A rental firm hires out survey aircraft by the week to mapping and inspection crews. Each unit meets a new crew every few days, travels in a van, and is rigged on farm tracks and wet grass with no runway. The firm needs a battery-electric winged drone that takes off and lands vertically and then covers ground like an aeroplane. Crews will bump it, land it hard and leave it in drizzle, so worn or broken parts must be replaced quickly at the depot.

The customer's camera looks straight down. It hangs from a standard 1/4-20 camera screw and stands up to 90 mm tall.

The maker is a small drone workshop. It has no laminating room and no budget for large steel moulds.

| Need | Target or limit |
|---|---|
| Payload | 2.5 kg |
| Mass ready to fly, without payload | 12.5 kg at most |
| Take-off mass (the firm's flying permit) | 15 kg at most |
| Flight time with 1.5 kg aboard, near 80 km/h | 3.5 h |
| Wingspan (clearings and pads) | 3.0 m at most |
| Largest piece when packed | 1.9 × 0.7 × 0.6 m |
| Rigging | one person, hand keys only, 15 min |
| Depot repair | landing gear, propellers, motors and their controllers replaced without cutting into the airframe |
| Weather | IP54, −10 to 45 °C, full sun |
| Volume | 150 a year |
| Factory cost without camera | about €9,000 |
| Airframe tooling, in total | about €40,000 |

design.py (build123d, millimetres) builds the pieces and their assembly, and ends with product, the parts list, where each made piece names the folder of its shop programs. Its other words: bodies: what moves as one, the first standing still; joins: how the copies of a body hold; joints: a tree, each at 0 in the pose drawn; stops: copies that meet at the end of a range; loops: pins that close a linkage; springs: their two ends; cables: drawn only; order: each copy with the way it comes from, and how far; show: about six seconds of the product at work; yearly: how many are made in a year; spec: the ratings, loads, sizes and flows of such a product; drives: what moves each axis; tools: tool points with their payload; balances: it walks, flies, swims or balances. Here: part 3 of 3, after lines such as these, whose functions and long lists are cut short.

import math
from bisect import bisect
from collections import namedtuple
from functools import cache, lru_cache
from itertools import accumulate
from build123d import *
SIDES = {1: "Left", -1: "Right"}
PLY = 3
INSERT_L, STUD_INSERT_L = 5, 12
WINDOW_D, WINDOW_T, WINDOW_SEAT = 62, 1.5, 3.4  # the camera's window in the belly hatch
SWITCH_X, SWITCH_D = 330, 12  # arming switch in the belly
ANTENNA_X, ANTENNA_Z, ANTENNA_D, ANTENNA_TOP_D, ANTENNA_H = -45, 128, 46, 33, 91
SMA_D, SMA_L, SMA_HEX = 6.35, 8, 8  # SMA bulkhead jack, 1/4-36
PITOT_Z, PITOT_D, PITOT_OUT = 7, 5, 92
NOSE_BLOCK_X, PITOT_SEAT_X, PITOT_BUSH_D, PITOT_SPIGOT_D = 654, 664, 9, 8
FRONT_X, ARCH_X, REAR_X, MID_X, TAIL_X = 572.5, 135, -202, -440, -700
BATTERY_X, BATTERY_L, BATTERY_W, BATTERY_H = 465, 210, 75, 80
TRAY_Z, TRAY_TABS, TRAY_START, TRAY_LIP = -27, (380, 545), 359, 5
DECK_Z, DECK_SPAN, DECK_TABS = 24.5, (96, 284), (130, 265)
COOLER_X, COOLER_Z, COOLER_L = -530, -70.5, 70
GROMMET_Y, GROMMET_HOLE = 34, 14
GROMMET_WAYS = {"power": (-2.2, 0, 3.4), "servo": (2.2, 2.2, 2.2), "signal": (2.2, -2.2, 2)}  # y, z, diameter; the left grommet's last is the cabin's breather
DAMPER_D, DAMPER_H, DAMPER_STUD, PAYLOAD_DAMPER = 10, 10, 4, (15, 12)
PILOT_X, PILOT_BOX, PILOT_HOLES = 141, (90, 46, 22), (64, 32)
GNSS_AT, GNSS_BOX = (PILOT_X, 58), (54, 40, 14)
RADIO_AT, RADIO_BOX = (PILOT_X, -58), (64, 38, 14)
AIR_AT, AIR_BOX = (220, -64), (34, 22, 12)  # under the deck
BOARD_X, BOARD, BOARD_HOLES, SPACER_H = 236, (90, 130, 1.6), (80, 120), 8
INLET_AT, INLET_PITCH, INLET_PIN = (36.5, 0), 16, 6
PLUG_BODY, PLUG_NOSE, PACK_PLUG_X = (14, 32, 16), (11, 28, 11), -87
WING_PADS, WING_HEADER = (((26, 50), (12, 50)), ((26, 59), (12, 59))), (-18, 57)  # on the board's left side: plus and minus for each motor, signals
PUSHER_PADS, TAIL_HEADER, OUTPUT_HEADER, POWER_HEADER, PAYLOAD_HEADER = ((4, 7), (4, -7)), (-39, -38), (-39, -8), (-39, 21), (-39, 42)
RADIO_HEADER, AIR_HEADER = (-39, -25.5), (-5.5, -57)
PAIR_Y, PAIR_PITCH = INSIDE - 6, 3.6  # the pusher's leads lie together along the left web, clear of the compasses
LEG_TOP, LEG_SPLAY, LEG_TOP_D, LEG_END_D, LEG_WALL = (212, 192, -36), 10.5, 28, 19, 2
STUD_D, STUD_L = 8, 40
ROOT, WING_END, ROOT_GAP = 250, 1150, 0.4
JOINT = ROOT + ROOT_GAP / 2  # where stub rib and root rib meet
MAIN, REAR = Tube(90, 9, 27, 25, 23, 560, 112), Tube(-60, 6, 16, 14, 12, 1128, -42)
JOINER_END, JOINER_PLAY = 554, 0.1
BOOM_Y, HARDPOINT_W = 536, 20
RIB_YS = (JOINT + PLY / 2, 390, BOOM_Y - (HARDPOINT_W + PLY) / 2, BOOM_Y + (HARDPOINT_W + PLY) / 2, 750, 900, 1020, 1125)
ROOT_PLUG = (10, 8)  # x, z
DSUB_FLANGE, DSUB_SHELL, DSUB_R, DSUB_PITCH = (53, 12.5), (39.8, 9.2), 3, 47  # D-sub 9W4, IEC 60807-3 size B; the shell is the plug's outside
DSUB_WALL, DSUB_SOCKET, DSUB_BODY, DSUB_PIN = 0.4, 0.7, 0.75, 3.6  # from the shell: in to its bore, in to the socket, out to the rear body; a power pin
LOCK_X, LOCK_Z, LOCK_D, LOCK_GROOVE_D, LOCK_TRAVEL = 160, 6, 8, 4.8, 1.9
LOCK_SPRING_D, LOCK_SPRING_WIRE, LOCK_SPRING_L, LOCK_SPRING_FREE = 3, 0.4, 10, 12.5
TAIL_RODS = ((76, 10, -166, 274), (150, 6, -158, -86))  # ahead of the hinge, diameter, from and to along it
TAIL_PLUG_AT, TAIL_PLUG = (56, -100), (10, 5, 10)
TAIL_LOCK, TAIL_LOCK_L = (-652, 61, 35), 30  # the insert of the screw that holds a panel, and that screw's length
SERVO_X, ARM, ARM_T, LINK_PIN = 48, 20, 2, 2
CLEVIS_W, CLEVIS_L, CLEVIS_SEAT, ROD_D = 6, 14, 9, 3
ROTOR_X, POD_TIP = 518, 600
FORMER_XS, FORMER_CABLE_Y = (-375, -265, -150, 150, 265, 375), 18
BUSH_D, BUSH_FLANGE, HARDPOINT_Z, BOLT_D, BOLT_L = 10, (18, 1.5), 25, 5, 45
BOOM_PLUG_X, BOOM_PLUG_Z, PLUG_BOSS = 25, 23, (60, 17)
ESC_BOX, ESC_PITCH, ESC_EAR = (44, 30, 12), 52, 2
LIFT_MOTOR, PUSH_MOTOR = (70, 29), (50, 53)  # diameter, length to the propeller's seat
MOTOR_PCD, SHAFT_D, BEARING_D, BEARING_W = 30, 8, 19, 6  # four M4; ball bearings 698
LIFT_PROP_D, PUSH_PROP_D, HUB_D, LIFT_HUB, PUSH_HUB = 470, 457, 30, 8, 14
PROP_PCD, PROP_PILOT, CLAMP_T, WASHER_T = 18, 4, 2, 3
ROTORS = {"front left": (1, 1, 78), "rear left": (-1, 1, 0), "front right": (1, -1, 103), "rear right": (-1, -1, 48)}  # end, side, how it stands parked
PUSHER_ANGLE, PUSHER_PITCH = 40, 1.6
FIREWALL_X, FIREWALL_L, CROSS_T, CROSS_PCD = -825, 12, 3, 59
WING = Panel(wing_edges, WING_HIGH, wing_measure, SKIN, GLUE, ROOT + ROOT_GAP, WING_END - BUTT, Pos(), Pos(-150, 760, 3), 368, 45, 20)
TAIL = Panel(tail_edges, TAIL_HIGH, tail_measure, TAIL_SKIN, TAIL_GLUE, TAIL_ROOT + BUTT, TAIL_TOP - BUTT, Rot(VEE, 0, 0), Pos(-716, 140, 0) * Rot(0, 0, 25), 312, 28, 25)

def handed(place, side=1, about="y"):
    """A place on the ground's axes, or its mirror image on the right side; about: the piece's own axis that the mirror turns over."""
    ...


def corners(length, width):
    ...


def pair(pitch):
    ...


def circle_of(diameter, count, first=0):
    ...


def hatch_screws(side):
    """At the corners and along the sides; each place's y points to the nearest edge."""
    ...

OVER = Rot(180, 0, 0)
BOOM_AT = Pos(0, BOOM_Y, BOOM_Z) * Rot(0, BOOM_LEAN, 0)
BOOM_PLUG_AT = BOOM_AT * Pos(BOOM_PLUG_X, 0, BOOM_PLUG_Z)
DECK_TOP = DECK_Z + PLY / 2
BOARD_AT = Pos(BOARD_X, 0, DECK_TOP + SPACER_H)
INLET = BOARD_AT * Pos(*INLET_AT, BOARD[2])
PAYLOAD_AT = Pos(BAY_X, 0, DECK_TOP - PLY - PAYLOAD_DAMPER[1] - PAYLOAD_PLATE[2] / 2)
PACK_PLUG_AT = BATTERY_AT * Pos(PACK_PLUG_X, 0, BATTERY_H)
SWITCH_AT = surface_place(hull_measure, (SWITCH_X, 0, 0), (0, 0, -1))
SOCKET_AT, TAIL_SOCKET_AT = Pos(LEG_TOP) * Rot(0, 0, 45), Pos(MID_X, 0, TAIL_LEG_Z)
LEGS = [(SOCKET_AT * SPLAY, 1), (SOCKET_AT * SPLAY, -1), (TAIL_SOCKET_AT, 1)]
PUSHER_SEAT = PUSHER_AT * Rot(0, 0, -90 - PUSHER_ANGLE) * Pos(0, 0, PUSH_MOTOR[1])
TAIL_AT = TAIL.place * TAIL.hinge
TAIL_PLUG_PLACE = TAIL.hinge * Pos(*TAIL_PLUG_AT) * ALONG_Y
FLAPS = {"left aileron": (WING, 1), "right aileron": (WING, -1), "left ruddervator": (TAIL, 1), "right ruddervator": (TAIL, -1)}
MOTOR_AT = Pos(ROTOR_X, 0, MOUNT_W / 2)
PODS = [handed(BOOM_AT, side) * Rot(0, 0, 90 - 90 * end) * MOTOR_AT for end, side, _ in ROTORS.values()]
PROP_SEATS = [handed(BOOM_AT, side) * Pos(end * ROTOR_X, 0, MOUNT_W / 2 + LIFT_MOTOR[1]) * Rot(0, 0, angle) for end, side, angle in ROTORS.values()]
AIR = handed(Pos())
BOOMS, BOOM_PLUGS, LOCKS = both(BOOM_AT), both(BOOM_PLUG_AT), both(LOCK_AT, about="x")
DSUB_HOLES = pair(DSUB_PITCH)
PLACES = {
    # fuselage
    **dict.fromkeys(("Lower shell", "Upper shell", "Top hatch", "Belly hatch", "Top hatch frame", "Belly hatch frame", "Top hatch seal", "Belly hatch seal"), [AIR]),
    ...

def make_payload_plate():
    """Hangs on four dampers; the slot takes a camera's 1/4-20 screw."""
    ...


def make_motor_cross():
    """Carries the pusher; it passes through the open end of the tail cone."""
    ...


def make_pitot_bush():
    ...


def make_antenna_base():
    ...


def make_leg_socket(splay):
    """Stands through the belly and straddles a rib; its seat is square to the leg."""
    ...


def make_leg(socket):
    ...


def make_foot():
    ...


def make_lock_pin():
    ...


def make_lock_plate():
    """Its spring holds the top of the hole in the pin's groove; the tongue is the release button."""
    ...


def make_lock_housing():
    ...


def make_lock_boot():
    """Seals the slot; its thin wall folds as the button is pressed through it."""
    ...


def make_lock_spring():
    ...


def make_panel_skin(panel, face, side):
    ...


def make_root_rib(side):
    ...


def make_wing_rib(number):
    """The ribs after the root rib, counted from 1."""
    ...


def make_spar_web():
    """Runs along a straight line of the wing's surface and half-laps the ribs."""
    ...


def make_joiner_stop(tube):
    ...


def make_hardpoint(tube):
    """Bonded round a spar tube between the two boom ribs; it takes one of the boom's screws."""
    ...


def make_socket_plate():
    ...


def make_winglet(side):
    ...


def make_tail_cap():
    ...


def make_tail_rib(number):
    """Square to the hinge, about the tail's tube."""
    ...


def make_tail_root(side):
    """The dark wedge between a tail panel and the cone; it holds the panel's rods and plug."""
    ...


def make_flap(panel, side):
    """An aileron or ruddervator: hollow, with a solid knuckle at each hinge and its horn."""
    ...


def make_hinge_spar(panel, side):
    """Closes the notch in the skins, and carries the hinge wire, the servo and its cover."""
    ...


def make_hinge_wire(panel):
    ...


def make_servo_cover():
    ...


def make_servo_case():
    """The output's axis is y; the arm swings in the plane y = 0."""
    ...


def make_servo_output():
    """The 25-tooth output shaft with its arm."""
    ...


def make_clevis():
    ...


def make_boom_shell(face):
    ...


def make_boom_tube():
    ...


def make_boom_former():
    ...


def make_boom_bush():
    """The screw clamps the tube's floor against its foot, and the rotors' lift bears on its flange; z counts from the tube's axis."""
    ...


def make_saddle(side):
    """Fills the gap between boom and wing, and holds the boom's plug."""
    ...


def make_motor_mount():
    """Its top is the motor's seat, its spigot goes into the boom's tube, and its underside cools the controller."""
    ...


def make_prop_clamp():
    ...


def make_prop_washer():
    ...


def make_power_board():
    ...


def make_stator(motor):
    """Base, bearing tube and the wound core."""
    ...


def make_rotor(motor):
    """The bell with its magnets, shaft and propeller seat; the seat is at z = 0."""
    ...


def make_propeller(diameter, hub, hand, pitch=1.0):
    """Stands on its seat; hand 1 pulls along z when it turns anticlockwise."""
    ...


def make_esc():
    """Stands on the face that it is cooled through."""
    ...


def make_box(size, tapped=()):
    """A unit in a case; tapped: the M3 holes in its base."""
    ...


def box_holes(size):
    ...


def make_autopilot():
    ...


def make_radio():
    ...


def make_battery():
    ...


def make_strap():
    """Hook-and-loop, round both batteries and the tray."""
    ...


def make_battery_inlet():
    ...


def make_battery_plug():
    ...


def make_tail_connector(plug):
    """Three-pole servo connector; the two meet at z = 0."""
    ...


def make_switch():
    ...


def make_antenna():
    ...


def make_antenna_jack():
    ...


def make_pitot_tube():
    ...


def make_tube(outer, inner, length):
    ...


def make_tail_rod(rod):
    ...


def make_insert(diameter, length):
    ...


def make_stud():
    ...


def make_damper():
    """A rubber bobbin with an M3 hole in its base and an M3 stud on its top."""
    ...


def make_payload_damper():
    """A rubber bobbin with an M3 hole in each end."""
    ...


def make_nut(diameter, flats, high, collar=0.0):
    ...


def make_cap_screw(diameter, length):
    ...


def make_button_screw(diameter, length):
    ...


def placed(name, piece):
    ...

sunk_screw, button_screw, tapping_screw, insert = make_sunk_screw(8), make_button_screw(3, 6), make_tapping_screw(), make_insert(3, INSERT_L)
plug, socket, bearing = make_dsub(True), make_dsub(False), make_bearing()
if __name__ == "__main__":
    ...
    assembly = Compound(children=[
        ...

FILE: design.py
        *placed("Leg socket", make_leg_socket(LEG_SPLAY)),  # Leg socket
        *placed("Tail leg socket", make_leg_socket(0)),  # Tail leg socket
        *placed("Leg", make_leg(LEGS[0][0])),  # Leg
        *placed("Tail leg", make_leg(TAIL_SOCKET_AT)),  # Tail leg
        *placed("Leg insert", make_insert(STUD_D, STUD_INSERT_L)),  # Leg insert
        *placed("Leg stud", make_stud()),  # Leg stud
        *placed("Foot", make_foot()),  # Foot
        *placed("Pitot bush", make_pitot_bush()),  # Pitot bush
        *placed("Pitot tube", make_pitot_tube()),  # Pitot tube
        *placed("Antenna base", make_antenna_base()),  # Antenna base
        *placed("Antenna jack", make_antenna_jack()),  # Antenna jack
        *placed("Antenna", make_antenna()),  # Antenna
        *placed("Lock housing", make_lock_housing()),  # Lock housing
        *placed("Lock plate", make_lock_plate()),  # Lock plate
        *placed("Lock spring", make_lock_spring()),  # Lock spring
        *placed("Lock pin", make_lock_pin()),  # Lock pin
        *placed("Lock boot", make_lock_boot()),  # Lock boot
        *placed("Lock screw", sunk_screw),  # Lock screw
        *placed("Root socket", socket),  # Root socket
        *placed("Root plug", plug),  # Root plug
        *placed("Boom socket", socket),  # Boom socket
        *placed("Boom plug", plug),  # Boom plug
        *placed("Socket screw", sunk_screw),  # Socket screw
        *placed("Plug screw", sunk_screw),  # Plug screw
        *placed("Battery", make_battery()),  # Battery
        *placed("Battery strap", make_strap()),  # Battery strap
        *placed("Power board", make_power_board()),  # Power board
        *placed("Battery inlet", make_battery_inlet()),  # Battery inlet
        *placed("Battery plug", make_battery_plug()),  # Battery plug
        *placed("Board spacer", make_nut(3, 5.5, SPACER_H)),  # Board spacer
        *placed("Board screw", button_screw),  # Board screw
        *placed("Autopilot", make_autopilot()),  # Autopilot
        *placed("GNSS receiver", make_box(GNSS_BOX, box_holes(GNSS_BOX))),  # GNSS receiver
        *placed("Radio", make_radio()),  # Radio
        *placed("Airspeed sensor", make_box(AIR_BOX)),  # Airspeed sensor
        *placed("Damper", make_damper()),  # Damper
        *placed("Deck screw", button_screw),  # Deck screw
        *placed("Bay screw", button_screw),  # Bay screw
        *placed("Payload damper", make_payload_damper()),  # Payload damper
        *placed("Payload screw", button_screw),  # Payload screw
        *placed("Payload plate", make_payload_plate()),  # Payload plate
        *placed("Arming switch", make_switch()),  # Arming switch
        *placed("Switch nut", make_nut(SWITCH_D, 14, 2)),  # Switch nut
        *placed("Left upper wing skin", make_panel_skin(WING, 1, 1)),  # Left upper wing skin
        *placed("Left lower wing skin", make_panel_skin(WING, -1, 1)),  # Left lower wing skin
        *placed("Right upper wing skin", make_panel_skin(WING, 1, -1)),  # Right upper wing skin
        *placed("Right lower wing skin", make_panel_skin(WING, -1, -1)),  # Right lower wing skin
        *placed("Left winglet", make_winglet(1)),  # Left winglet
        *placed("Right winglet", make_winglet(-1)),  # Right winglet
        *placed("Left root rib", make_root_rib(1)),  # Left root rib
        *placed("Right root rib", make_root_rib(-1)),  # Right root rib
        *placed("Wing rib 1", make_wing_rib(1)),  # Wing rib 1
        *placed("Wing rib 2", make_wing_rib(2)),  # Wing rib 2
        *placed("Wing rib 3", make_wing_rib(3)),  # Wing rib 3
        *placed("Wing rib 4", make_wing_rib(4)),  # Wing rib 4
        *placed("Wing rib 5", make_wing_rib(5)),  # Wing rib 5
        *placed("Wing rib 6", make_wing_rib(6)),  # Wing rib 6
        *placed("Wing rib 7", make_wing_rib(7)),  # Wing rib 7
        *placed("Spar web", make_spar_web()),  # Spar web
        *placed("Wing sleeve", make_tube(MAIN.outer, MAIN.inner, MAIN.end - WING.start)),  # Wing sleeve
        *placed("Wing spar", make_tube(REAR.outer, REAR.inner, REAR.end - WING.start)),  # Wing spar
        *placed("Main joiner stop", make_joiner_stop(MAIN)),  # Main joiner stop
        *placed("Rear joiner stop", make_joiner_stop(REAR)),  # Rear joiner stop
        *placed("Main hardpoint", make_hardpoint(MAIN)),  # Main hardpoint
        *placed("Rear hardpoint", make_hardpoint(REAR)),  # Rear hardpoint
        *placed("Socket plate", make_socket_plate()),  # Socket plate
        *placed("Left upper tail skin", make_panel_skin(TAIL, 1, 1)),  # Left upper tail skin
        *placed("Left lower tail skin", make_panel_skin(TAIL, -1, 1)),  # Left lower tail skin
        *placed("Right upper tail skin", make_panel_skin(TAIL, 1, -1)),  # Right upper tail skin
        *placed("Right lower tail skin", make_panel_skin(TAIL, -1, -1)),  # Right lower tail skin

        *placed("Left tail root", make_tail_root(1)),  # Left tail root
        *placed("Right tail root", make_tail_root(-1)),  # Right tail root
        *placed("Tail cap", make_tail_cap()),  # Tail cap
        *placed("Tail rib 1", make_tail_rib(1)),  # Tail rib 1
        *placed("Tail rib 2", make_tail_rib(2)),  # Tail rib 2
        *placed("Tail spar", make_tail_rod(TAIL_RODS[0])),  # Tail spar
        *placed("Tail pin", make_tail_rod(TAIL_RODS[1])),  # Tail pin
        *placed("Tail plug", make_tail_connector(True)),  # Tail plug
        *placed("Tail socket", make_tail_connector(False)),  # Tail socket
        *placed("Tail insert", insert),  # Tail insert
        *placed("Tail screw", make_cap_screw(3, TAIL_LOCK_L)),  # Tail screw
        *placed("Left aileron", make_flap(WING, 1)),  # Left aileron
        *placed("Right aileron", make_flap(WING, -1)),  # Right aileron
        *placed("Left ruddervator", make_flap(TAIL, 1)),  # Left ruddervator
        *placed("Right ruddervator", make_flap(TAIL, -1)),  # Right ruddervator
        *placed("Left aileron spar", make_hinge_spar(WING, 1)),  # Left aileron spar
        *placed("Right aileron spar", make_hinge_spar(WING, -1)),  # Right aileron spar
        *placed("Left ruddervator spar", make_hinge_spar(TAIL, 1)),  # Left ruddervator spar
        *placed("Right ruddervator spar", make_hinge_spar(TAIL, -1)),  # Right ruddervator spar
        *placed("Aileron wire", make_hinge_wire(WING)),  # Aileron wire
        *placed("Ruddervator wire", make_hinge_wire(TAIL)),  # Ruddervator wire
        *placed("Servo case", make_servo_case()),  # Servo case
        *placed("Servo output", make_servo_output()),  # Servo output
        *placed("Servo screw", tapping_screw),  # Servo screw
        *placed("Servo cover", make_servo_cover()),  # Servo cover
        *placed("Cover screw", tapping_screw),  # Cover screw
        *placed("Pushrod", make_tube(ROD_D, 0, SERVO_X - 2 * CLEVIS_SEAT)),  # Pushrod
        *placed("Clevis", make_clevis()),  # Clevis
        *placed("Clevis pin", make_tube(LINK_PIN, 0, CLEVIS_W)),  # Clevis pin
        *placed("Upper boom shell", make_boom_shell(1)),  # Upper boom shell
        *placed("Lower boom shell", make_boom_shell(-1)),  # Lower boom shell
        *placed("Boom tube", make_boom_tube()),  # Boom tube
        *placed("Boom former", make_boom_former()),  # Boom former
        *placed("Boom bush", make_boom_bush()),  # Boom bush
        *placed("Boom screw", make_cap_screw(BOLT_D, BOLT_L)),  # Boom screw
        *placed("Left saddle", make_saddle(1)),  # Left saddle
        *placed("Right saddle", make_saddle(-1)),  # Right saddle
        *placed("Motor mount", make_motor_mount()),  # Motor mount
        *placed("Mount screw", make_button_screw(4, 12)),  # Mount screw
        *placed("Lift stator", make_stator(LIFT_MOTOR)),  # Lift stator
        *placed("Lift bearing", bearing),  # Lift bearing
        *placed("Lift rotor", make_rotor(LIFT_MOTOR)),  # Lift rotor
        *placed("Anticlockwise propeller", make_propeller(LIFT_PROP_D, LIFT_HUB, 1)),  # Anticlockwise propeller
        *placed("Clockwise propeller", make_propeller(LIFT_PROP_D, LIFT_HUB, -1)),  # Clockwise propeller
        *placed("Propeller clamp", make_prop_clamp()),  # Propeller clamp
        *placed("Propeller screw", make_cap_screw(3, 16)),  # Propeller screw
        *placed("Motor screw", make_cap_screw(4, 8)),  # Motor screw
        *placed("Motor controller", make_esc()),  # Motor controller
        *placed("Controller screw", make_cap_screw(3, 10)),  # Controller screw
        *placed("Cooler screw", button_screw),  # Cooler screw
        *placed("Motor cross", make_motor_cross()),  # Motor cross
        *placed("Cross screw", make_cap_screw(3, 8)),  # Cross screw
        *placed("Pusher stator", make_stator(PUSH_MOTOR)),  # Pusher stator
        *placed("Pusher bearing", bearing),  # Pusher bearing
        *placed("Pusher rotor", make_rotor(PUSH_MOTOR)),  # Pusher rotor
        *placed("Pusher propeller", make_propeller(PUSH_PROP_D, PUSH_HUB, 1, PUSHER_PITCH)),  # Pusher propeller
        *placed("Pusher washer", make_prop_washer()),  # Pusher washer
        *placed("Pusher nut", make_nut(SHAFT_D, 13, 6.8, 9.2)),  # Pusher nut
    ])


# ================================================================ product
FORE, PORT, UP = Plane(AIR).x_dir, Plane(AIR).y_dir, Plane(AIR).z_dir
AFT, STARBOARD, DOWN = -FORE, -PORT, -UP
GREY, BLACK = "#7d8b99 paint", "#1d1e20 paint"


def xyz(vector):
    return [round(v, 4) + 0.0 for v in tuple(vector)]


def copies(name, share=0, shares=1):
    """The names of a piece's copies, or of one of so many equal shares of them."""
    count = len(PLACES[name]) // shares
    return [f"{name}-{share * count + k + 1}" for k in range(count)]


def plane_of(copy):
    name, number = copy.rsplit("-", 1)
    return Plane(PLACES[name][int(number) - 1])


def made(material, finish, *names):
    return {name: {"folder": name.lower().replace(" ", "_"), "material": material, "finish": finish} for name in names}


def left_right(*names):
    return [f"{word} {name}" for name in names for word in SIDES.values()]


def bought(what, finish, grams, material=None, threads=(), **more):
    return {"bought": what, "finish": finish, "grams": grams, **({"material": material} if material else {}), **({"threads": list(threads)} if threads else {}), **more}


def threads(places, diameter, pitch, start, end, male=False):
    return [{"male": male, "d": diameter, "pitch": pitch, "from": xyz((at * Pos(0, 0, start)).position), "to": xyz((at * Pos(0, 0, end)).position)} for at in places]


def carbon_tube(outer, inner, length):
    return bought(f"roll-wrapped carbon tube {outer} x {inner}, {length:.0f} long", "black plastic", round(math.pi / 4 * (outer**2 - inner**2) * length * 0.00155, 1), "carbon fibre")


LIFT, PUSH = "brushless outrunner motor 6215, 220 rpm/V, 44.4 V 2000 W", "brushless outrunner motor 4130, 250 rpm/V, 44.4 V 1500 W"
SERVO = "digital wing servo, 10 mm, steel gears, 7.4 V, 1.1 N m, with arm and plug-in lead"
MOTOR_THREADS = threads(circle_of(MOTOR_PCD, 4, 45), 4, 0.7, 0, 6)
PIECES = {
    **made("ASA", GREY, "Lower shell", "Upper shell", "Upper boom shell", "Lower boom shell", "Servo cover", *left_right("upper wing skin", "lower wing skin", "upper tail skin", "lower tail skin")),
    **made("PA12", GREY, "Top hatch", "Belly hatch", "Fin", "Tail cap", "Leg socket", "Tail leg socket", *left_right("winglet", "aileron", "ruddervator", "aileron spar", "ruddervator spar")),
    **made("PA12", BLACK, "Leg", "Tail leg", "Antenna base", *left_right("tail root", "saddle")),
    **made("PA12", "grey plastic", "Top hatch frame", "Belly hatch frame", "Firewall", "Nose block", "Tail block"),
    **made("plywood", "plywood", "Front bulkhead", "Rear bulkhead", "Mid bulkhead", "Side web", "Battery tray", "Tray beam", "Avionics deck", "Leg rib", "Spar web"),
    **made("plywood", "plywood", "Tail bulkhead", "Roof arch", "Leg brace", "Keel"),
    **made("plywood", "plywood", "Main joiner stop", "Rear joiner stop", "Socket plate", "Boom former", "Tail rib 1", "Tail rib 2", *left_right("stub rib", "root rib"), *(f"Wing rib {k}" for k in range(1, len(RIB_YS)))),
    **made("aluminium 6061-T6", "aluminium", "Cooling plate", "Payload plate", "Boom tube", "Boom bush", "Main hardpoint", "Rear hardpoint", "Lock housing"),
    **made("aluminium 6061-T6", "black anodised aluminium", "Motor mount", "Motor cross", "Propeller clamp", "Pusher washer", "Pitot bush"),
    **made("stainless steel 304", "stainless steel", "Lock pin", "Lock plate", "Lock spring", "Aileron wire", "Ruddervator wire"),
    **made("FR4", "green", "Power board"),
    "Lift stator": bought(LIFT, "blackened steel", 150, threads=MOTOR_THREADS),
    "Lift rotor": bought(LIFT, "black anodised aluminium", 90, threads=threads(pair(PROP_PCD), 3, 0.5, 0, -6)),
    "Lift bearing": bought(LIFT, "steel", 7),
    "Pusher stator": bought(PUSH, "blackened steel", 190, threads=MOTOR_THREADS),
    "Pusher rotor": bought(PUSH, "black anodised aluminium", 130, threads=threads([Pos()], SHAFT_D, 1.25, PUSH_HUB + WASHER_T + 12, PUSH_HUB - 2, True)),
    "Pusher bearing": bought(PUSH, "steel", 7),
    "Anticlockwise propeller": bought("carbon propeller 18.5 x 6.5, anticlockwise", "black plastic", 36, "carbon fibre"),
    "Clockwise propeller": bought("carbon propeller 18.5 x 6.5, clockwise", "black plastic", 36, "carbon fibre"),
    "Pusher propeller": bought("carbon propeller 18 x 11", "black plastic", 45, "carbon fibre"),
    "Motor controller": bought("brushless motor controller (ESC), 12 cells, 60 A, with settable current limit, sealed, with plug-in leads", "black anodised aluminium", 48),
    "Servo case": bought(SERVO, "#a01c1c paint", 24),
    "Servo output": bought(SERVO, "black plastic", 3),
    "Pushrod": bought(f"carbon rod {ROD_D}", "black plastic", 0.4, "carbon fibre"),
    "Clevis": bought(f"aluminium clevis for a {ROD_D} rod", "aluminium", 0.9, "aluminium 6061-T6"),
    **{f"{word} centre sleeve": carbon_tube(tube.outer, tube.inner, 2 * ROOT) for word, tube in (("Main", MAIN), ("Rear", REAR))},
    **{f"{word} joiner": carbon_tube(tube.inner, tube.core, 2 * JOINER_END) for word, tube in (("Main", MAIN), ("Rear", REAR))},
    **{name: carbon_tube(tube.outer, tube.inner, tube.end - WING.start) for name, tube in (("Wing sleeve", MAIN), ("Wing spar", REAR))},
    **{name: carbon_tube(diameter, diameter - 2, end - start) for name, (_, diameter, start, end) in zip(("Tail spar", "Tail pin"), TAIL_RODS)},
    "Battery": bought("semi-solid lithium battery pack, 6 cells, 22.2 V 36 Ah, with 200 A fuse, protection and thermistor", "#23406e plastic", 2550),
    "Battery strap": bought("hook-and-loop battery strap, 20 wide", "black fabric", 9, "fabric"),
    "Battery inlet": bought("battery connector for boards, two 8 mm contacts, 110 A, 300 A peak", "yellow plastic", 16),
    "Battery plug": bought("anti-spark battery plug, two 8 mm contacts, 110 A, 300 A peak", "yellow plastic", 18),
    "Autopilot": bought("VTOL autopilot with three inertial units, barometers and compasses, 14 outputs, 5 V 4 W", "#c8601c paint", 78, threads=threads(corners(*PILOT_HOLES), 3, 0.5, 0, 6)),
    "GNSS receiver": bought("dual-band satellite receiver, 5 V 1 W", "black plastic", 30, threads=threads(box_holes(GNSS_BOX), 3, 0.5, 0, 6)),
    "Radio": bought("telemetry and control radio with whip antenna, 5 V 3 W", "black plastic", 45, threads=threads(box_holes(RADIO_BOX), 3, 0.5, 0, 6)),
    "Airspeed sensor": bought("differential pressure airspeed sensor with adhesive pad, 5 V 0.1 W", "black plastic", 10),
    "Window": bought(f"coated optical glass disc {WINDOW_D} x {WINDOW_T}", "clear", 11, "glass"),
    "Pitot tube": bought(f"pitot-static tube {PITOT_D}", "black anodised aluminium", 6, "aluminium 6061-T6"),
    "Antenna": bought("helical satellite antenna, SMA", "black plastic", 38, threads=threads([Pos()], SMA_D, 0.706, 0, SMA_L + 1)),
    "Antenna jack": bought("SMA bulkhead jack, 1/4-36", "brass", 4, "brass C360", threads([Pos()], SMA_D, 0.706, SMA_L, 0, True)),
    "Arming switch": bought("sealed push switch, 12 mm, 24 V 2 A", "black plastic", 6, threads=threads([Pos()], SWITCH_D, 0.75, -14, 0, True)),
    "Switch nut": bought("panel nut M12 x 0.75", "steel", 1, threads=threads([Pos()], SWITCH_D, 0.75, 0, 2)),
    **dict.fromkeys(("Root plug", "Boom plug"), bought("D-sub plug 9W4, 40 A", "steel", 14, threads=threads(DSUB_HOLES, 3, 0.5, 0, -5))),
    **dict.fromkeys(("Root socket", "Boom socket"), bought("sealed D-sub socket 9W4, 40 A", "steel", 14, threads=threads(DSUB_HOLES, 3, 0.5, 0, -5))),
    "Tail plug": bought("servo plug, 3 poles, 3 A", "black plastic", 1),
    "Tail socket": bought("servo socket, 3 poles, 3 A", "black plastic", 1),
    "Damper": bought("rubber bobbin mount 10 x 10, M3", "black rubber", 2, threads=[*threads([Pos()], 3, 0.5, 0, 4), *threads([Pos()], 3, 0.5, DAMPER_H + DAMPER_STUD, DAMPER_H, True)]),
    "Payload damper": bought("rubber bobbin mount 15 x 12, M3 at both ends", "black rubber", 5, threads=threads([Pos(), Pos(0, 0, PAYLOAD_DAMPER[1]) * OVER], 3, 0.5, 0, 4)),
    "Board spacer": bought(f"aluminium hexagon spacer M3 x {SPACER_H}", "aluminium", 0.4, "aluminium 6061-T6", threads([Pos()], 3, 0.5, 0, SPACER_H)),
    "Grommet": bought(f"rubber grommet for three cables, hole {GROMMET_HOLE}, wall {PLY}", "black rubber", 1, "rubber"),
    "Lock boot": bought("self-adhesive silicone button cover 24 x 16", "grey rubber", 0.6, "silicone"),
    "Foot": bought("rubber ball foot for a 19 tube", "black rubber", 4, "rubber"),
    "Top hatch seal": bought("self-adhesive soft EPDM foam tape 4 x 4, 7 kPa at 25%, 1070 long", "black foam", 3, "foam"),
    "Belly hatch seal": bought("self-adhesive soft EPDM foam tape 4 x 4, 7 kPa at 25%, 650 long", "black foam", 2, "foam"),
    # Machine screws, but for those of hatches, booms, tail and payload, go in with medium thread-locker; those have a nylon patch.
    **{name: {"bought": "ISO10642 M3x8"} for name in ("Hatch screw", "Lock screw", "Socket screw", "Plug screw")},
    **{name: {"bought": "ISO7380 M3x6"} for name in ("Board screw", "Deck screw", "Bay screw", "Payload screw", "Cooler screw")},
    **{name: {"bought": "TAPPING 2.2x6.5"} for name in ("Servo screw", "Cover screw")},
    **{name: {"bought": f"INSERT M3x{INSERT_L}"} for name in ("Hatch insert", "Firewall insert", "Tail insert")},
    "Leg insert": {"bought": f"INSERT M{STUD_D}x{STUD_INSERT_L}"},
    "Leg stud": {"bought": f"ROD M{STUD_D}x{STUD_L}"},
    "Tail screw": {"bought": f"ISO4762 M3x{TAIL_LOCK_L}", "finish": "blackened steel"},
    "Boom screw": {"bought": f"ISO4762 M{BOLT_D}x{BOLT_L}"},
    "Mount screw": {"bought": "ISO7380 M4x12"},
    "Motor screw": {"bought": "ISO4762 M4x8"},
    "Propeller screw": {"bought": "ISO4762 M3x16", "finish": "blackened steel"},
    "Controller screw": {"bought": "ISO4762 M3x10"},
    "Cross screw": {"bought": "ISO4762 M3x8"},
    "Pusher nut": {"bought": f"ISO7040 M{SHAFT_D}", "finish": "blackened steel"},
    "Clevis pin": {"bought": f"ISO2338 {LINK_PIN}x{CLEVIS_W}"},
}
PIECES["Hatch screw"]["finish"] = GREY
BODIES, JOINS, JOINTS, LOOPS, DRIVES, STOPS, SPRINGS = {"airframe": []}, [], [], [], [], [], []


def join(kind, first, *others):
    JOINS.extend([first, other, kind] for other in others)


def put(names, way, travel=60, **more):
    return {"put": [names] if isinstance(names, str) else names, "from": xyz(way), "travel": travel, **more}


def drive_in(names, travel=25, end=1):
    """Steps for pieces that go in along their own axis; those that stand alike share a step."""
    ways = {}
    for name in names:
        ways.setdefault(tuple(xyz(plane_of(name).z_dir * end)), []).append(name)
    return [put(same, way, travel) for way, same in ways.items()]


def group(name, first, *steps):
    return {"group": name, "steps": [{"put": [first] if isinstance(first, str) else first}, *steps]}


def members(*steps):
    """Every copy that these steps put in."""
    return [name for step in steps for name in (members(*step["steps"]) if "group" in step else step["put"]) if name[0] != "@"]


def hinge(name, on, at, axis, limits=None):
    JOINTS.append({"name": name, "type": "hinge", "on": on, "moves": name, "at": xyz(at), "axis": xyz(axis), **({"range": [-limits, limits]} if limits else {})})


def control_surface(k, on):
    """Joints and joins of one control surface; gives the group that is bonded between the skins, and the steps that fit its servo."""
    name, (panel, side) = list(FLAPS.items())[k]
    flap, spar, wire = f"{name.capitalize()}-1", f"{name.capitalize()} spar-1", f"{name.split()[1].capitalize()} wire-{k % 2 + 1}"
    case, output, cover, rod = (f"{piece}-{k + 1}" for piece in ("Servo case", "Servo output", "Servo cover", "Pushrod"))
    clevises, pins, axes = copies("Clevis", k, 4), copies("Clevis pin", k, 4), plane_of(flap)
    BODIES.update({name: [flap], f"{name} servo": [output], f"{name} pushrod": [rod, *clevises, *pins]})
    hinge(name, on, axes.origin, axes.y_dir, panel.throw)
    hinge(f"{name} servo", on, plane_of(output).origin, axes.y_dir, panel.throw)
    hinge(f"{name} pushrod", f"{name} servo", plane_of(clevises[1]).origin, axes.y_dir, panel.throw)
    LOOPS.append({"between": [f"{name} pushrod", name], "at": xyz(plane_of(clevises[0]).origin), "axis": xyz(axes.y_dir)})
    DRIVES.append({"joint": f"{name} servo", "by": [case, output], "rated": 0.8, "peak": 1.1, "speed": 500})
    join("glue", spar, wire, *(f"{SIDES[side]} {face} {'wing' if panel is WING else 'tail'} skin-1" for face in ("upper", "lower")))
    join("glue", rod, *clevises)
    for clevis, pin in zip(clevises, pins):
        join("press", clevis, pin)
    hung = group(name, spar, put(flap, -axes.x_dir, 70), put(wire, axes.y_dir * side, panel.length + 20))
    return hung, [
        put([case, output], -axes.z_dir, 40), *drive_in(copies("Servo screw", k, 4)), put(cover, -axes.z_dir, 30), *drive_in(copies("Cover screw", k, 4)),
        group(f"{name} pushrod", rod, put(clevises[0], -axes.x_dir, 10), put(clevises[1], axes.x_dir, 10)), put(f"@{name} pushrod", -axes.z_dir, 20), put(pins, -axes.y_dir * side, 10),
    ]


def lift_drive(k):
    """One pod: gives its group, and the steps that fit its propeller."""
    name, (end, side, _) = list(ROTORS.items())[k]
    stator, rotor, clamp, axis = f"Lift stator-{k + 1}", f"Lift rotor-{k + 1}", f"Propeller clamp-{k + 1}", Plane(PODS[k]).z_dir
    propeller, screws = f"{'Clockwise' if end == side else 'Anticlockwise'} propeller-{k // 2 + 1}", copies("Propeller screw", k, 4)
    BODIES[f"{name} rotor"] = [rotor, propeller, clamp, *screws]
    hinge(f"{name} rotor", f"{SIDES[side].lower()} wing", PROP_SEATS[k].position, axis * -end * side)
    DRIVES.append({"joint": f"{name} rotor", "by": [stator, rotor], "rated": 1.3, "peak": 1.7, "speed": 7700 * 6})  # 30 A; capped at 40 A, for 7.2 kgf
    pod = group(f"{name} pod", f"Motor mount-{k + 1}", put([stator, rotor, *copies("Lift bearing", k, 4)], axis), *drive_in(copies("Motor screw", k, 5)), put(f"Motor controller-{k + 1}", -axis), *drive_in(copies("Controller screw", k, 4)))
    return pod, [put(propeller, axis), put(clamp, axis), *drive_in(screws)]


def boom(k, side):
    """Gives the groups that build a boom, the steps that hang it under the wing, and those that fit its propellers."""
    word, axes = SIDES[side], Plane(BOOMS[k])
    tube, upper, lower, saddle = f"Boom tube-{k + 1}", f"Upper boom shell-{k + 1}", f"Lower boom shell-{k + 1}", f"{word} saddle-1"
    formers, bushes, (pods, propellers) = copies("Boom former", k, 2), copies("Boom bush", k, 2), zip(*map(lift_drive, (2 * k, 2 * k + 1)))
    join("glue", tube, *formers, *bushes)
    join("glue", lower, upper, *formers)
    join("glue", upper, saddle, *formers)
    join("glue", saddle, *bushes)
    groups = [*pods, group(f"{word} saddle", saddle, put(f"Boom plug-{k + 1}", -axes.z_dir), *drive_in(copies("Plug screw", k + 2, 4)))]
    groups.append(group(
        f"{word} boom", tube, *(put(former, -axes.x_dir, 340) for former in formers[2::-1]), *(put(former, axes.x_dir, 340) for former in formers[3:]), *drive_in(bushes, 50),
        *(put("@" + pod["group"], axes.x_dir * end) for pod, end in zip(pods, (1, -1))), *drive_in(copies("Mount screw", k, 2)),
        put(lower, -axes.z_dir), put(upper, axes.z_dir), put(f"@{word} saddle", axes.z_dir),
    ))
    return groups, [put(f"@{word} boom", -axes.z_dir, 80), *drive_in(copies("Boom screw", k, 2), 60)], [step for steps in propellers for step in steps]


def wing(k, side):
    """Gives the groups that build a wing with its boom, and the steps that latch it on and fit its propellers."""
    word, name, out, n = SIDES[side], f"{SIDES[side].lower()} wing", PORT * side, k + 1
    upper, lower, root, tip = (f"{word} {piece}-1" for piece in ("upper wing skin", "lower wing skin", "root rib", "winglet"))
    ribs, sleeve, spar, web = [f"Wing rib {i}-{n}" for i in range(1, len(RIB_YS))], f"Wing sleeve-{n}", f"Wing spar-{n}", f"Spar web-{n}"
    plate, pin, housing = f"Lock plate-{n}", f"Lock pin-{n}", f"Lock housing-{n}"
    JOINTS.append({"name": name, "type": "slide", "on": "airframe", "moves": name, "at": xyz(plane_of(sleeve).origin), "axis": xyz(out), "range": [0, JOINER_END - ROOT + 10],
                   "comes_out": True, "after": {f"{name} lock": LOCK_TRAVEL}, "holds_by": [plate, pin]})
    JOINTS.append({"name": f"{name} lock", "type": "slide", "on": "airframe", "moves": f"{name} lock", "at": xyz(plane_of(plate).origin), "axis": xyz(UP), "range": [0, LOCK_TRAVEL]})
    STOPS.extend({"joint": f"{name} lock", "at": at, "between": [plate, housing]} for at in (0, LOCK_TRAVEL))
    STOPS.append({"joint": name, "at": 0, "between": [root, f"{word} stub rib-1"]})
    seat = plane_of(f"Lock spring-{n}").origin
    SPRINGS.append({"copy": f"Lock spring-{n}", "from": ["airframe", xyz(seat + UP * LOCK_SPRING_L)], "to": [f"{name} lock", xyz(seat)]})
    BODIES[name], BODIES[f"{name} lock"] = [], [plate]
    for skin in (upper, lower):
        join("glue", skin, root, *ribs, web, tip)
    join("glue", upper, lower)
    join("glue", web, *ribs)
    join("glue", f"{word} aileron spar-1", *ribs[4:])
    join("glue", root, pin)
    join("glue", sleeve, root, *ribs[:3], f"Main hardpoint-{n}", f"Main joiner stop-{n}")
    join("glue", spar, root, *ribs, f"Rear hardpoint-{n}", f"Rear joiner stop-{n}")
    for rib in ribs[1:3]:
        join("glue", rib, f"Main hardpoint-{n}", f"Rear hardpoint-{n}", f"Socket plate-{n}")
    (aileron, servo), (booms, hanging, propellers) = control_surface(k, name), boom(k, side)
    groups = [
        group(f"{word} boom socket", f"Socket plate-{n}", put(f"Boom socket-{n}", Plane(BOOMS[k]).z_dir), *drive_in(copies("Socket screw", k + 2, 4))),
        group(
            f"{word} wing frame", root, put([pin, f"Root plug-{n}"], out), *drive_in(copies("Plug screw", k, 4)), put([sleeve, spar], out),
            put([f"Main joiner stop-{n}", f"Rear joiner stop-{n}"], out, 600), *(put(rib, out, 800) for rib in ribs[:2]),
            put([f"Main hardpoint-{n}", f"Rear hardpoint-{n}"], out, 650), put(f"@{word} boom socket", out), *(put(rib, out, 650) for rib in ribs[2:]), put(web, UP),
        ),
        aileron, *booms,
        group(name, lower, put(f"@{word} wing frame", UP), put("@" + aileron["group"], UP), put(tip, UP), put(upper, UP), *servo, *hanging),
    ]
    moving = {copy for names in BODIES.values() for copy in names}
    BODIES[name] = [copy for copy in members(*groups) if copy not in moving]
    return groups, [put("@" + name, out, 330, aside={plate: [0, 0, LOCK_TRAVEL]}), *propellers]


def tail(k, side):
    """Gives the groups that build a tail panel, and the steps that fit it."""
    word, n = SIDES[side], k + 1
    upper, lower, root = (f"{word} {piece}-1" for piece in ("upper tail skin", "lower tail skin", "tail root"))
    ribs, spar, cap, axes = [f"Tail rib {i}-{n}" for i in (1, 2)], f"Tail spar-{n}", f"Tail cap-{n}", plane_of(upper)
    out, (ruddervator, servo) = plane_of(spar).z_dir, control_surface(k + 2, "airframe")
    for skin in (upper, lower):
        join("glue", skin, root, cap, *ribs)
    join("glue", upper, lower)
    join("glue", root, spar, f"Tail pin-{n}", f"Tail plug-{n}")
    for carrier in (spar, f"{word} ruddervator spar-1"):
        join("glue", carrier, *ribs)
    panel = group(
        f"{word} tail", root, put([spar, f"Tail pin-{n}"], out, 130), put(f"Tail plug-{n}", -out), *(put(rib, out, 200) for rib in ribs),
        put(lower, -axes.z_dir), put("@" + ruddervator["group"], axes.z_dir), put(cap, axes.z_dir), put(upper, axes.z_dir), *servo,
    )
    return [ruddervator, panel], [put(f"@{word} tail", out, 110), *drive_in([f"Tail screw-{n}"], 40)]


def fuselage():
    """Gives the groups that build the fuselage, the steps that equip it, and those that ready it for flight."""
    webs, leg_ribs, braces, stubs = copies("Side web"), copies("Leg rib"), copies("Leg brace"), ["Left stub rib-1", "Right stub rib-1"]
    beams, sleeves, plugs = copies("Tray beam"), ["Main centre sleeve-1", "Rear centre sleeve-1"], copies("Battery plug")
    frames = ["Front bulkhead-1", "Rear bulkhead-1", "Mid bulkhead-1", "Tail bulkhead-1", "Firewall-1", "Nose block-1", *stubs, *leg_ribs, *braces]
    sockets, legs = [*copies("Leg socket"), "Tail leg socket-1"], [*copies("Leg"), "Tail leg-1"]
    join("glue", "Lower shell-1", "Upper shell-1", *frames, *webs, *sockets, "Keel-1", "Cooling plate-1", "Belly hatch frame-1", "Fin-1", *copies("Lock boot"))
    join("glue", "Upper shell-1", *frames, "Roof arch-1", "Top hatch frame-1", "Tail block-1", "Antenna base-1")
    join("glue", "Battery tray-1", *beams, "Front bulkhead-1")
    join("glue", "Tail block-1", *frames[2:4], *copies("Tail socket"))
    join("glue", "Pitot bush-1", "Nose block-1", "Pitot tube-1")
    join("glue", "Antenna base-1", "Antenna jack-1")
    join("glue", "Belly hatch-1", "Window-1")
    join("glue", "Avionics deck-1", "Airspeed sensor-1")  # by its adhesive pad
    join("snap", "Mid bulkhead-1", *copies("Grommet"))
    join("solder", "Power board-1", "Battery inlet-1")
    join("press", "Tail block-1", *copies("Tail insert"))  # all inserts are knurled and melted in
    join("press", "Firewall-1", *copies("Firewall insert"))
    for socket, plug in zip(["Battery inlet-1", *copies("Battery")], plugs):
        join("press", socket, plug)  # held by its spring contacts and pulled by hand
    groups, inserts, on_top = [], copies("Hatch insert"), len(hatch_screws(1))
    for hatch, own, way in (("Top hatch", inserts[:on_top], UP), ("Belly hatch", inserts[on_top:], DOWN)):
        join("glue", f"{hatch} frame-1", f"{hatch} seal-1")
        join("press", f"{hatch} frame-1", *own)
        groups.append(group(f"{hatch} frame", f"{hatch} frame-1", *drive_in(own), put(f"{hatch} seal-1", way)))
    for k, (web, leg_rib, brace, stub, inward) in enumerate(zip(webs, leg_ribs, braces, stubs, (STARBOARD, PORT))):
        join("glue", web, "Battery tray-1", *beams, "Avionics deck-1", *frames[:2], *sleeves, leg_rib)
        join("glue", stub, *sleeves, leg_rib)
        join("glue", brace, sleeves[0])
        lock = group(f"Lock {k + 1}", f"Lock housing-{k + 1}", put(f"Lock plate-{k + 1}", -inward), put(f"Lock spring-{k + 1}", -inward))
        groups += [lock, group(stub[:-2], stub, put(f"@Lock {k + 1}", inward), put(f"Root socket-{k + 1}", inward), *drive_in(copies("Lock screw", k, 2) + copies("Socket screw", k, 4)))]
    for n, (socket, rib, brace, leg) in enumerate(zip(sockets, [*leg_ribs, "Mid bulkhead-1"], [*braces, "Keel-1"], legs), 1):
        join("glue", socket, rib, brace)
        join("glue", rib, brace)
        join("press", socket, f"Leg insert-{n}")
        join("glue", leg, f"Leg stud-{n}", f"Foot-{n}")
        groups += [group(f"Leg socket {n}", socket, *drive_in([f"Leg insert-{n}"])), group(f"Leg {n}", leg, *drive_in([f"Leg stud-{n}"], 40), *drive_in([f"Foot-{n}"], end=-1))]
    for strap in copies("Battery strap"):
        join("tie", strap, "Battery tray-1", *copies("Battery"))  # drawn tight through a buckle and closed by its hooks
    pusher = ["Pusher propeller-1", "Pusher washer-1", "Pusher nut-1"]
    BODIES["pusher"] = ["Pusher rotor-1", *pusher]
    hinge("pusher", "airframe", (AIR * PUSHER_SEAT).position, FORE)
    DRIVES.append({"joint": "pusher", "by": ["Pusher stator-1", "Pusher rotor-1"], "rated": 0.9, "peak": 1.8, "speed": 7500 * 6})
    groups += [
        group("Autopilot", "Autopilot-1", put(copies("Damper"), DOWN)),
        group("Power board", "Power board-1", put("Battery inlet-1", UP)),
        group(
            "Deck", "Avionics deck-1", put(copies("Payload damper"), DOWN), *drive_in(copies("Bay screw")), put(copies("Board spacer"), UP), put("@Autopilot", UP),
            put(["GNSS receiver-1", "Radio-1"], UP), *drive_in(copies("Deck screw")), put("Airspeed sensor-1", DOWN),
        ),
        group(
            "Centre frame", webs[1], *(put(name, PORT) for name in (*beams, "Battery tray-1", "@Deck", webs[0])), put("Front bulkhead-1", FORE), put("Rear bulkhead-1", AFT),
            put(leg_ribs[0], PORT), put(leg_ribs[1], STARBOARD), put(braces, AFT), put("@Leg socket 1", DOWN), put("@Leg socket 2", DOWN),
            put("@Left stub rib", PORT), put("@Right stub rib", STARBOARD), put(sleeves, PORT, 520),
        ),
        group(
            "Tail frame", "Tail block-1", *drive_in(copies("Tail insert") + copies("Tail socket"), 40), put("Tail bulkhead-1", AFT), put("Mid bulkhead-1", FORE),
            put([*copies("Grommet"), "Keel-1"], FORE), put("@Leg socket 3", DOWN),
        ),
        group("Firewall", "Firewall-1", *drive_in(copies("Firewall insert"))),
        group("Antenna base", "Antenna base-1", put("Antenna jack-1", DOWN)),
        group("Upper shell", "Upper shell-1", put("@Top hatch frame", DOWN, 150), put("Roof arch-1", DOWN, 150), put("@Antenna base", UP)),
        group("Belly hatch", "Belly hatch-1", put("Window-1", UP)),
        group("Pusher", "Motor cross-1", put(["Pusher stator-1", "Pusher rotor-1", *copies("Pusher bearing")], AFT), *drive_in(copies("Motor screw", 4, 5))),
    ]
    steps = [
        {"put": ["Lower shell-1"]}, put("@Belly hatch frame", UP, 150), *drive_in(["Arming switch-1", "Switch nut-1"], 40),
        *(put(name, UP, 200) for name in ("Cooling plate-1", "@Centre frame", "@Tail frame", "@Firewall", "Nose block-1", "@Upper shell")), put(["Fin-1", *copies("Lock boot")], DOWN),
        put("@Power board", UP, 150), *drive_in(copies("Board screw"), 120), put("Payload plate-1", DOWN, 150), *drive_in(copies("Payload screw"), 130),
        put("Motor controller-5", DOWN), *drive_in(copies("Cooler screw")),
        put("Pitot bush-1", FORE), put("Pitot tube-1", FORE, 70), put("Antenna-1", UP), *(put(f"@Leg {n}", -plane_of(leg).z_dir) for n, leg in enumerate(legs, 1)),
        put("@Pusher", AFT), *drive_in(copies("Cross screw"), 70), put(["Main joiner-1", "Rear joiner-1"], PORT, 830),
    ]
    over_the_lip = [xyz(UP * (TRAY_LIP + 1)), xyz(AFT * 74), xyz(UP * 180)]
    ready = [
        *(put(name, AFT) for name in pusher), *({"put": [battery], "path": over_the_lip} for battery in copies("Battery")), {"put": copies("Battery strap"), "in_place": "wound"},
        put(plugs, UP, 120), put("Top hatch-1", UP), put("@Belly hatch", DOWN), *drive_in(copies("Hatch screw")),
    ]
    return groups, steps, ready


def build_order():
    groups, steps, ready = fuselage()
    for panel in (tail, wing):
        for k, side in enumerate(SIDES):
            built, fitted = panel(k, side)
            groups, steps = groups + built, steps + fitted
    return groups + steps + ready


def within(place, *points):
    """Points in a place's own axes, given in the airframe's."""
    return [tuple((place * Pos(point)).position) for point in points]


def cable(diameter, colour, *points, side=1, body="airframe"):
    """Through points on the left side, or their mirror images."""
    spots = [handed(Pos(point), side).position for point in points]
    legs = [(b - a).normalized() for a, b in zip(spots, spots[1:])]
    ways = [(a + b).normalized() for a, b in zip(legs, legs[1:])]
    ways = [2 * legs[0] * legs[0].dot(ways[0]) - ways[0], *ways, 2 * legs[-1] * legs[-1].dot(ways[-1]) - ways[-1]]
    return {"d": diameter, "finish": f"{colour} rubber", "through": [[body, xyz(spot), xyz(way)] for spot, way in zip(spots, ways)]}


def on_board(at, face=1):
    return within(BOARD_AT, (*at, BOARD[2] * face))[0]


def wing_harness(side):
    """From the power board through the wing's root and the boom's plug to two motors and the aileron's servo."""
    wing = {"side": side, "body": f"{SIDES[side].lower()} wing"}
    (plug_x, plug_z), cups = ROOT_PLUG, PLY + 8
    (front_plus, front_minus), (rear_plus, rear_minus) = WING_PADS
    leads = ((front_plus, "red", 14), (front_minus, "black", 7), (WING_HEADER, "grey", 0), (rear_minus, "black", -7), (rear_plus, "red", -14))
    for start, colour, contact in leads:
        (x, y, z), end, lane = on_board(start), plug_x + contact, 68 + contact / 2
        diameter, back = (3.4, cups) if contact else (3, cups - 3)
        over_the_web = ((x - 4, y, z + 15), (x - 20, y + 2, z + 25), (PILOT_X, lane, 61), (80 + contact, lane + 24, 52), (end + 16, 158, 24), (end + 1, 212, plug_z + 1))
        yield cable(diameter, colour, (x, y, z), *over_the_web, (end, JOINT - back, plug_z), side=side)
        x, y, z = within(BOOM_PLUG_AT, (contact, 0, back))[0]
        yield cable(diameter, colour, (end, JOINT + back, plug_z), (end + 5, RIB_YS[1], plug_z + 2), (x, y - 60, 14), (x, y - 18, z + 16), (x, y - 5, z + 11), (x, y, z), **wing)
    servo = within(WING.hinge * Pos(SERVO_X, WING.link), (11, -20, 1), (11, -2, 1), (7, 13, 1))
    yield cable(2.2, "grey", (plug_x - 3, JOINT + cups - 3, plug_z + 2), (-2, 288, 15), (REAR.x, 325, 16.5), (-90, 362, 7), (-96, RIB_YS[1], 4), (-96, BOOM_Y, 4), (-92, RIB_YS[4], 4), *servo, **wing)
    for end in (1, -1):
        near, inlet = BOOM_PLUG_X + end * 10, end * (ROTOR_X - ESC_BOX[0] / 2)
        for s, colour in ((1, "red"), (-1, "black")):
            run = [(end * x, s * FORMER_CABLE_Y, 3) for x in FORMER_XS[3:]]
            yield cable(3.4, colour, *within(BOOM_AT, (near + s * end * 4, s * 2.3, 13), (near + end * 15, s * 11, 12.6), (near + end * 32, s * 17.5, 7), *run, (end * 450, s * 19, -2), (end * 478, s * 13, -8), (inlet, s * 10, -9)), **wing)
        run = [(end * x, FORMER_CABLE_Y + 2, -3) for x in FORMER_XS[3:]]
        yield cable(2, "white", *within(BOOM_AT, (near - end * 8, DSUB_SHELL[1] / 2 + DSUB_BODY, 15.3), (near - end * 2, 15, 12), (near + end * 16, 21.5, 3), *run, (end * 455, 18, -8), (end * 482, 8, -12), (inlet, 5, -12)), **wing)
        pod = BOOM_AT * Rot(0, 0, 90 - 90 * end) * MOTOR_AT
        for x in (-4, 0, 4):
            yield cable(2.5, "black", *within(pod, (x, ESC_BOX[1] / 2, -19), (x, 25, -17), (x, 31, -9), (x, 30, 0)), **wing)


def through_grommet(side, way):
    y, z, _ = GROMMET_WAYS[way]
    return [(MID_X + x, side * (GROMMET_Y + y), side * z) for x in (12, -12)]

def fuselage_harness():
    (x, y, z), plug = within(PACK_PLUG_AT, (0, 0, PLUG_BODY[2]))[0], within(INLET, (0, INLET_PITCH / 2, 2 * PLUG_BODY[2]))[0]
    outer, inner = y + INLET_PITCH / 2, y - INLET_PITCH / 2
    yield cable(6.5, "yellow", (x, outer, z), (x, outer - 11, z + 27), (x, 0, z + 41), (x, 11 - outer, z + 27), (x, -outer, z))
    for side, colour in ((1, "red"), (-1, "black")):
        yield cable(6.5, colour, (x, inner, z), (x - 12, inner - 3, z + 26), ((x + plug[0]) / 2, 18, z + 40), (plug[0] + 12, 10, z + 24), plug, side=side)
    esc_front, esc_back, esc_z = COOLER_X + ESC_BOX[0] / 2, COOLER_X - ESC_BOX[0] / 2, COOLER_Z - (PLY + ESC_BOX[2]) / 2
    x, y, z = on_board(TAIL_HEADER)
    tail_run = [(x, y, z), (x - 4, y + 1, z + 10), (x - 20, y + 6, z + 14), (PILOT_X, -31, 46), (MAIN.x, -31, 36), (REAR.x, -34, 18), (REAR_X, -34, 8)]
    for (side, colour), pad in zip(((1, "red"), (-1, "black")), PUSHER_PADS):
        x, y, z = on_board(pad, 0)
        lane = side * PAIR_PITCH / 2
        under_the_deck = ((x, y, z), (x - 3, y + 2, 23), (x - 11 + lane, y + 12, 17), (222 + lane, 45, 16), (204 + lane, 69 + lane / 2, 16))
        along_the_web = (*((at, PAIR_Y + lane, high) for at, high in ((170, 13), (MAIN.x, -8), (REAR.x, -7))), (REAR_X, 40 + lane, -2), (-340, side * 24, 0))
        yield cable(3.4, colour, *under_the_deck, *along_the_web, *through_grommet(side, "power"), (-470, side * 28, -20), (-474, side * 22, -56), (-488, side * 12, esc_z + 2), (esc_front, side * 10, esc_z))
        socket = [(x, side * y, z) for x, y, z in within(TAIL.place * TAIL_PLUG_PLACE, (5, 26, -42), (1, 8, -26), (0, 1.5, -18), (0, 0, -TAIL_PLUG[2]))]
        yield cable(2.2, "grey", *tail_run, *through_grommet(side, "servo"), (-540, side * 43, 3), *socket)
        servo = within(TAIL_AT * Pos(SERVO_X, TAIL.link), (11, -20, 1), (11, -2, 1), (7, 13, 1))
        yield cable(2.2, "grey", *within(TAIL.place * TAIL_PLUG_PLACE, (0, 0, 2 * TAIL_PLUG[2]), (0, 0, 60)), *servo, side=side)
    yield cable(2, "white", *tail_run, *through_grommet(-1, "signal"), (-472, -34, -20), (-476, -27, -60), (-490, -16, esc_z - 2), (esc_front, -13, esc_z - 3))
    for y in (-10, -7, 7):
        yield cable(2.5, "black", (esc_back, y, esc_z), (-585, y, -70), (TAIL_X, y, -34), (-780, y, -25), (FIREWALL_X - CROSS_T, y, -23.5))
    top, front = DECK_TOP + DAMPER_H + PILOT_BOX[2], PILOT_X + PILOT_BOX[0] / 2
    for header in (OUTPUT_HEADER, POWER_HEADER):
        x, y, z = on_board(header)
        yield cable(2.5, "grey", (x, y, z), (x, y, top), (x - 10, 0.9 * y, top + 10), (front - 9, 0.8 * y, top))
    for (x, y), box in ((GNSS_AT, GNSS_BOX), (RADIO_AT, RADIO_BOX)):
        yield cable(2.5, "grey", (x, 0.8 * y, DECK_TOP + box[2]), (x, 0.74 * y, top - 8), (x, 0.6 * y, top - 3), (x, math.copysign(PILOT_BOX[1] / 2, y), top - 3))
    x, y = GNSS_AT
    yield cable(2.5, "black", (x - GNSS_BOX[0] / 2, y - 8, DECK_TOP + 8), (70, 44, 40), (0, 20, 80), (ANTENNA_X + 9, 3, 97), (ANTENNA_X, 0, ANTENNA_Z - 14))
    x, y, z = on_board(RADIO_HEADER)
    yield cable(2.2, "red", (x, y, z), (x - 3, y - 3, z + 15), (x - 17, y - 14, z + 21), (x - 29, y - 22, z + 15), (x - 32, y - 24, DECK_TOP + RADIO_BOX[2]))
    (x, y), z = AIR_AT, DECK_TOP - PLY - AIR_BOX[2] / 2
    header = on_board(AIR_HEADER)
    yield cable(2.2, "grey", (x, y - 4, z - AIR_BOX[2] / 2), (x + 30, y - 8, 0), (DECK_SPAN[1] - 2, y - 14, 10), (DECK_SPAN[1] + 8, y - 15, 30), (270, y - 12, 52), (header[0] + 5, header[1] - 4, 48), header)
    for barb, port in (((-28, 0), 5), ((-21, -1.5), -5)):
        under_the_tray = ((606, port - 6, -16), (FRONT_X, port - 12, -41), (BATTERY_X, port - 36, -55), (TRAY_START, port - 54, -48), (290, y + port, -10))
        yield cable(3, "clear", (PITOT_SEAT_X + barb[0], barb[1], PITOT_Z), *under_the_tray, (x + AIR_BOX[0] / 2, y + port, z))
    yield cable(2.2, "grey", *within(SWITCH_AT, (0, 0, -18)), (322, 14, -52), (296, 58, -22), (250, 70, 6), (170, 64, 8), (PILOT_X, 40, 14), (PILOT_X - 4, 33, 30), (PILOT_X - 10, PILOT_BOX[1] / 2, 42))


ORDER = build_order()
CABLES = [*fuselage_harness(), *wing_harness(1), *wing_harness(-1)]


def spin(rotors, pusher, roll=0, pitch=0, yaw=0):
    """Turns of the lift rotors and the pusher so far, and the stick's position."""
    return {
        **{f"{name} rotor": 360 * rotors for name in ROTORS}, "pusher": 360 * pusher,
        **{f"{name} servo": panel.throw * (side * roll if panel is WING else pitch + side * yaw) for name, (panel, side) in FLAPS.items()},
    }


product = {
    "name": "Compound-wing VTOL aircraft",
    "yearly": 150,
    "pieces": PIECES,
    "bodies": BODIES,
    "joins": JOINS,
    "joints": JOINTS,
    "loops": LOOPS,
    "stops": STOPS,
    "springs": SPRINGS,
    "drives": DRIVES,
    "tools": [{"on": "Payload plate-1", "at": xyz((AIR * PAYLOAD_AT).position), "payload_kg": 2.5}],
    "balances": True,
    # 44.4 V, 60 A in hover and 175 A at peak: two fused packs in series, 8 AWG, anti-spark plugs (the main isolator), shunt on the power board.
    #   Lift motors: a 14 AWG pair for each, on 40 A contacts of its own in the root and boom plugs, to its 60 A controller, capped at 40 A; three phases to the motor.
    #   Pusher: 14 AWG from the board to its controller on the cooling plate, three phases to the motor. The controllers brake and commutate without sensors.
    #   Payload: a socket on the board behind a 2 A fuse. Each regulator has a fuse too.
    # 7.4 V, 5 A, from the board's first regulator: four servos, each on a three-core lead through the root or tail plug.
    # 5.2 V, 5 A, from the second: radio, airspeed sensor (two hoses to the pitot tube) and autopilot, which feeds the satellite receiver (coaxial lead to the antenna).
    # Signals: nine autopilot outputs go to the board and on with the servo leads to five controllers and four servos; current, voltage and airspeed come back on its supply lead.
    # Stop: the autopilot shuts its five motor outputs when the arming switch or the radio's motor-stop command says so.
    "cables": CABLES,
    "order": ORDER,
    "show": [
        {"move": spin(4, 0), "seconds": 1.5, "steady": True},
        {"move": spin(7, 3, pitch=1), "seconds": 1.2, "steady": True},
        {"move": spin(7, 5, roll=1), "seconds": 0.7, "steady": True},
        {"move": spin(7, 7, roll=-1, yaw=1), "seconds": 0.8, "steady": True},
        {"move": spin(8, 9, pitch=-1), "seconds": 0.8, "steady": True},
        {"move": spin(11, 9), "seconds": 1.2, "steady": True},
    ],
    "spec": {"size": [2600, None, 660], "grams": 12500, "volts": 44.4, "watts": 411, "run_hours": 3.5, "ip": 54},
}
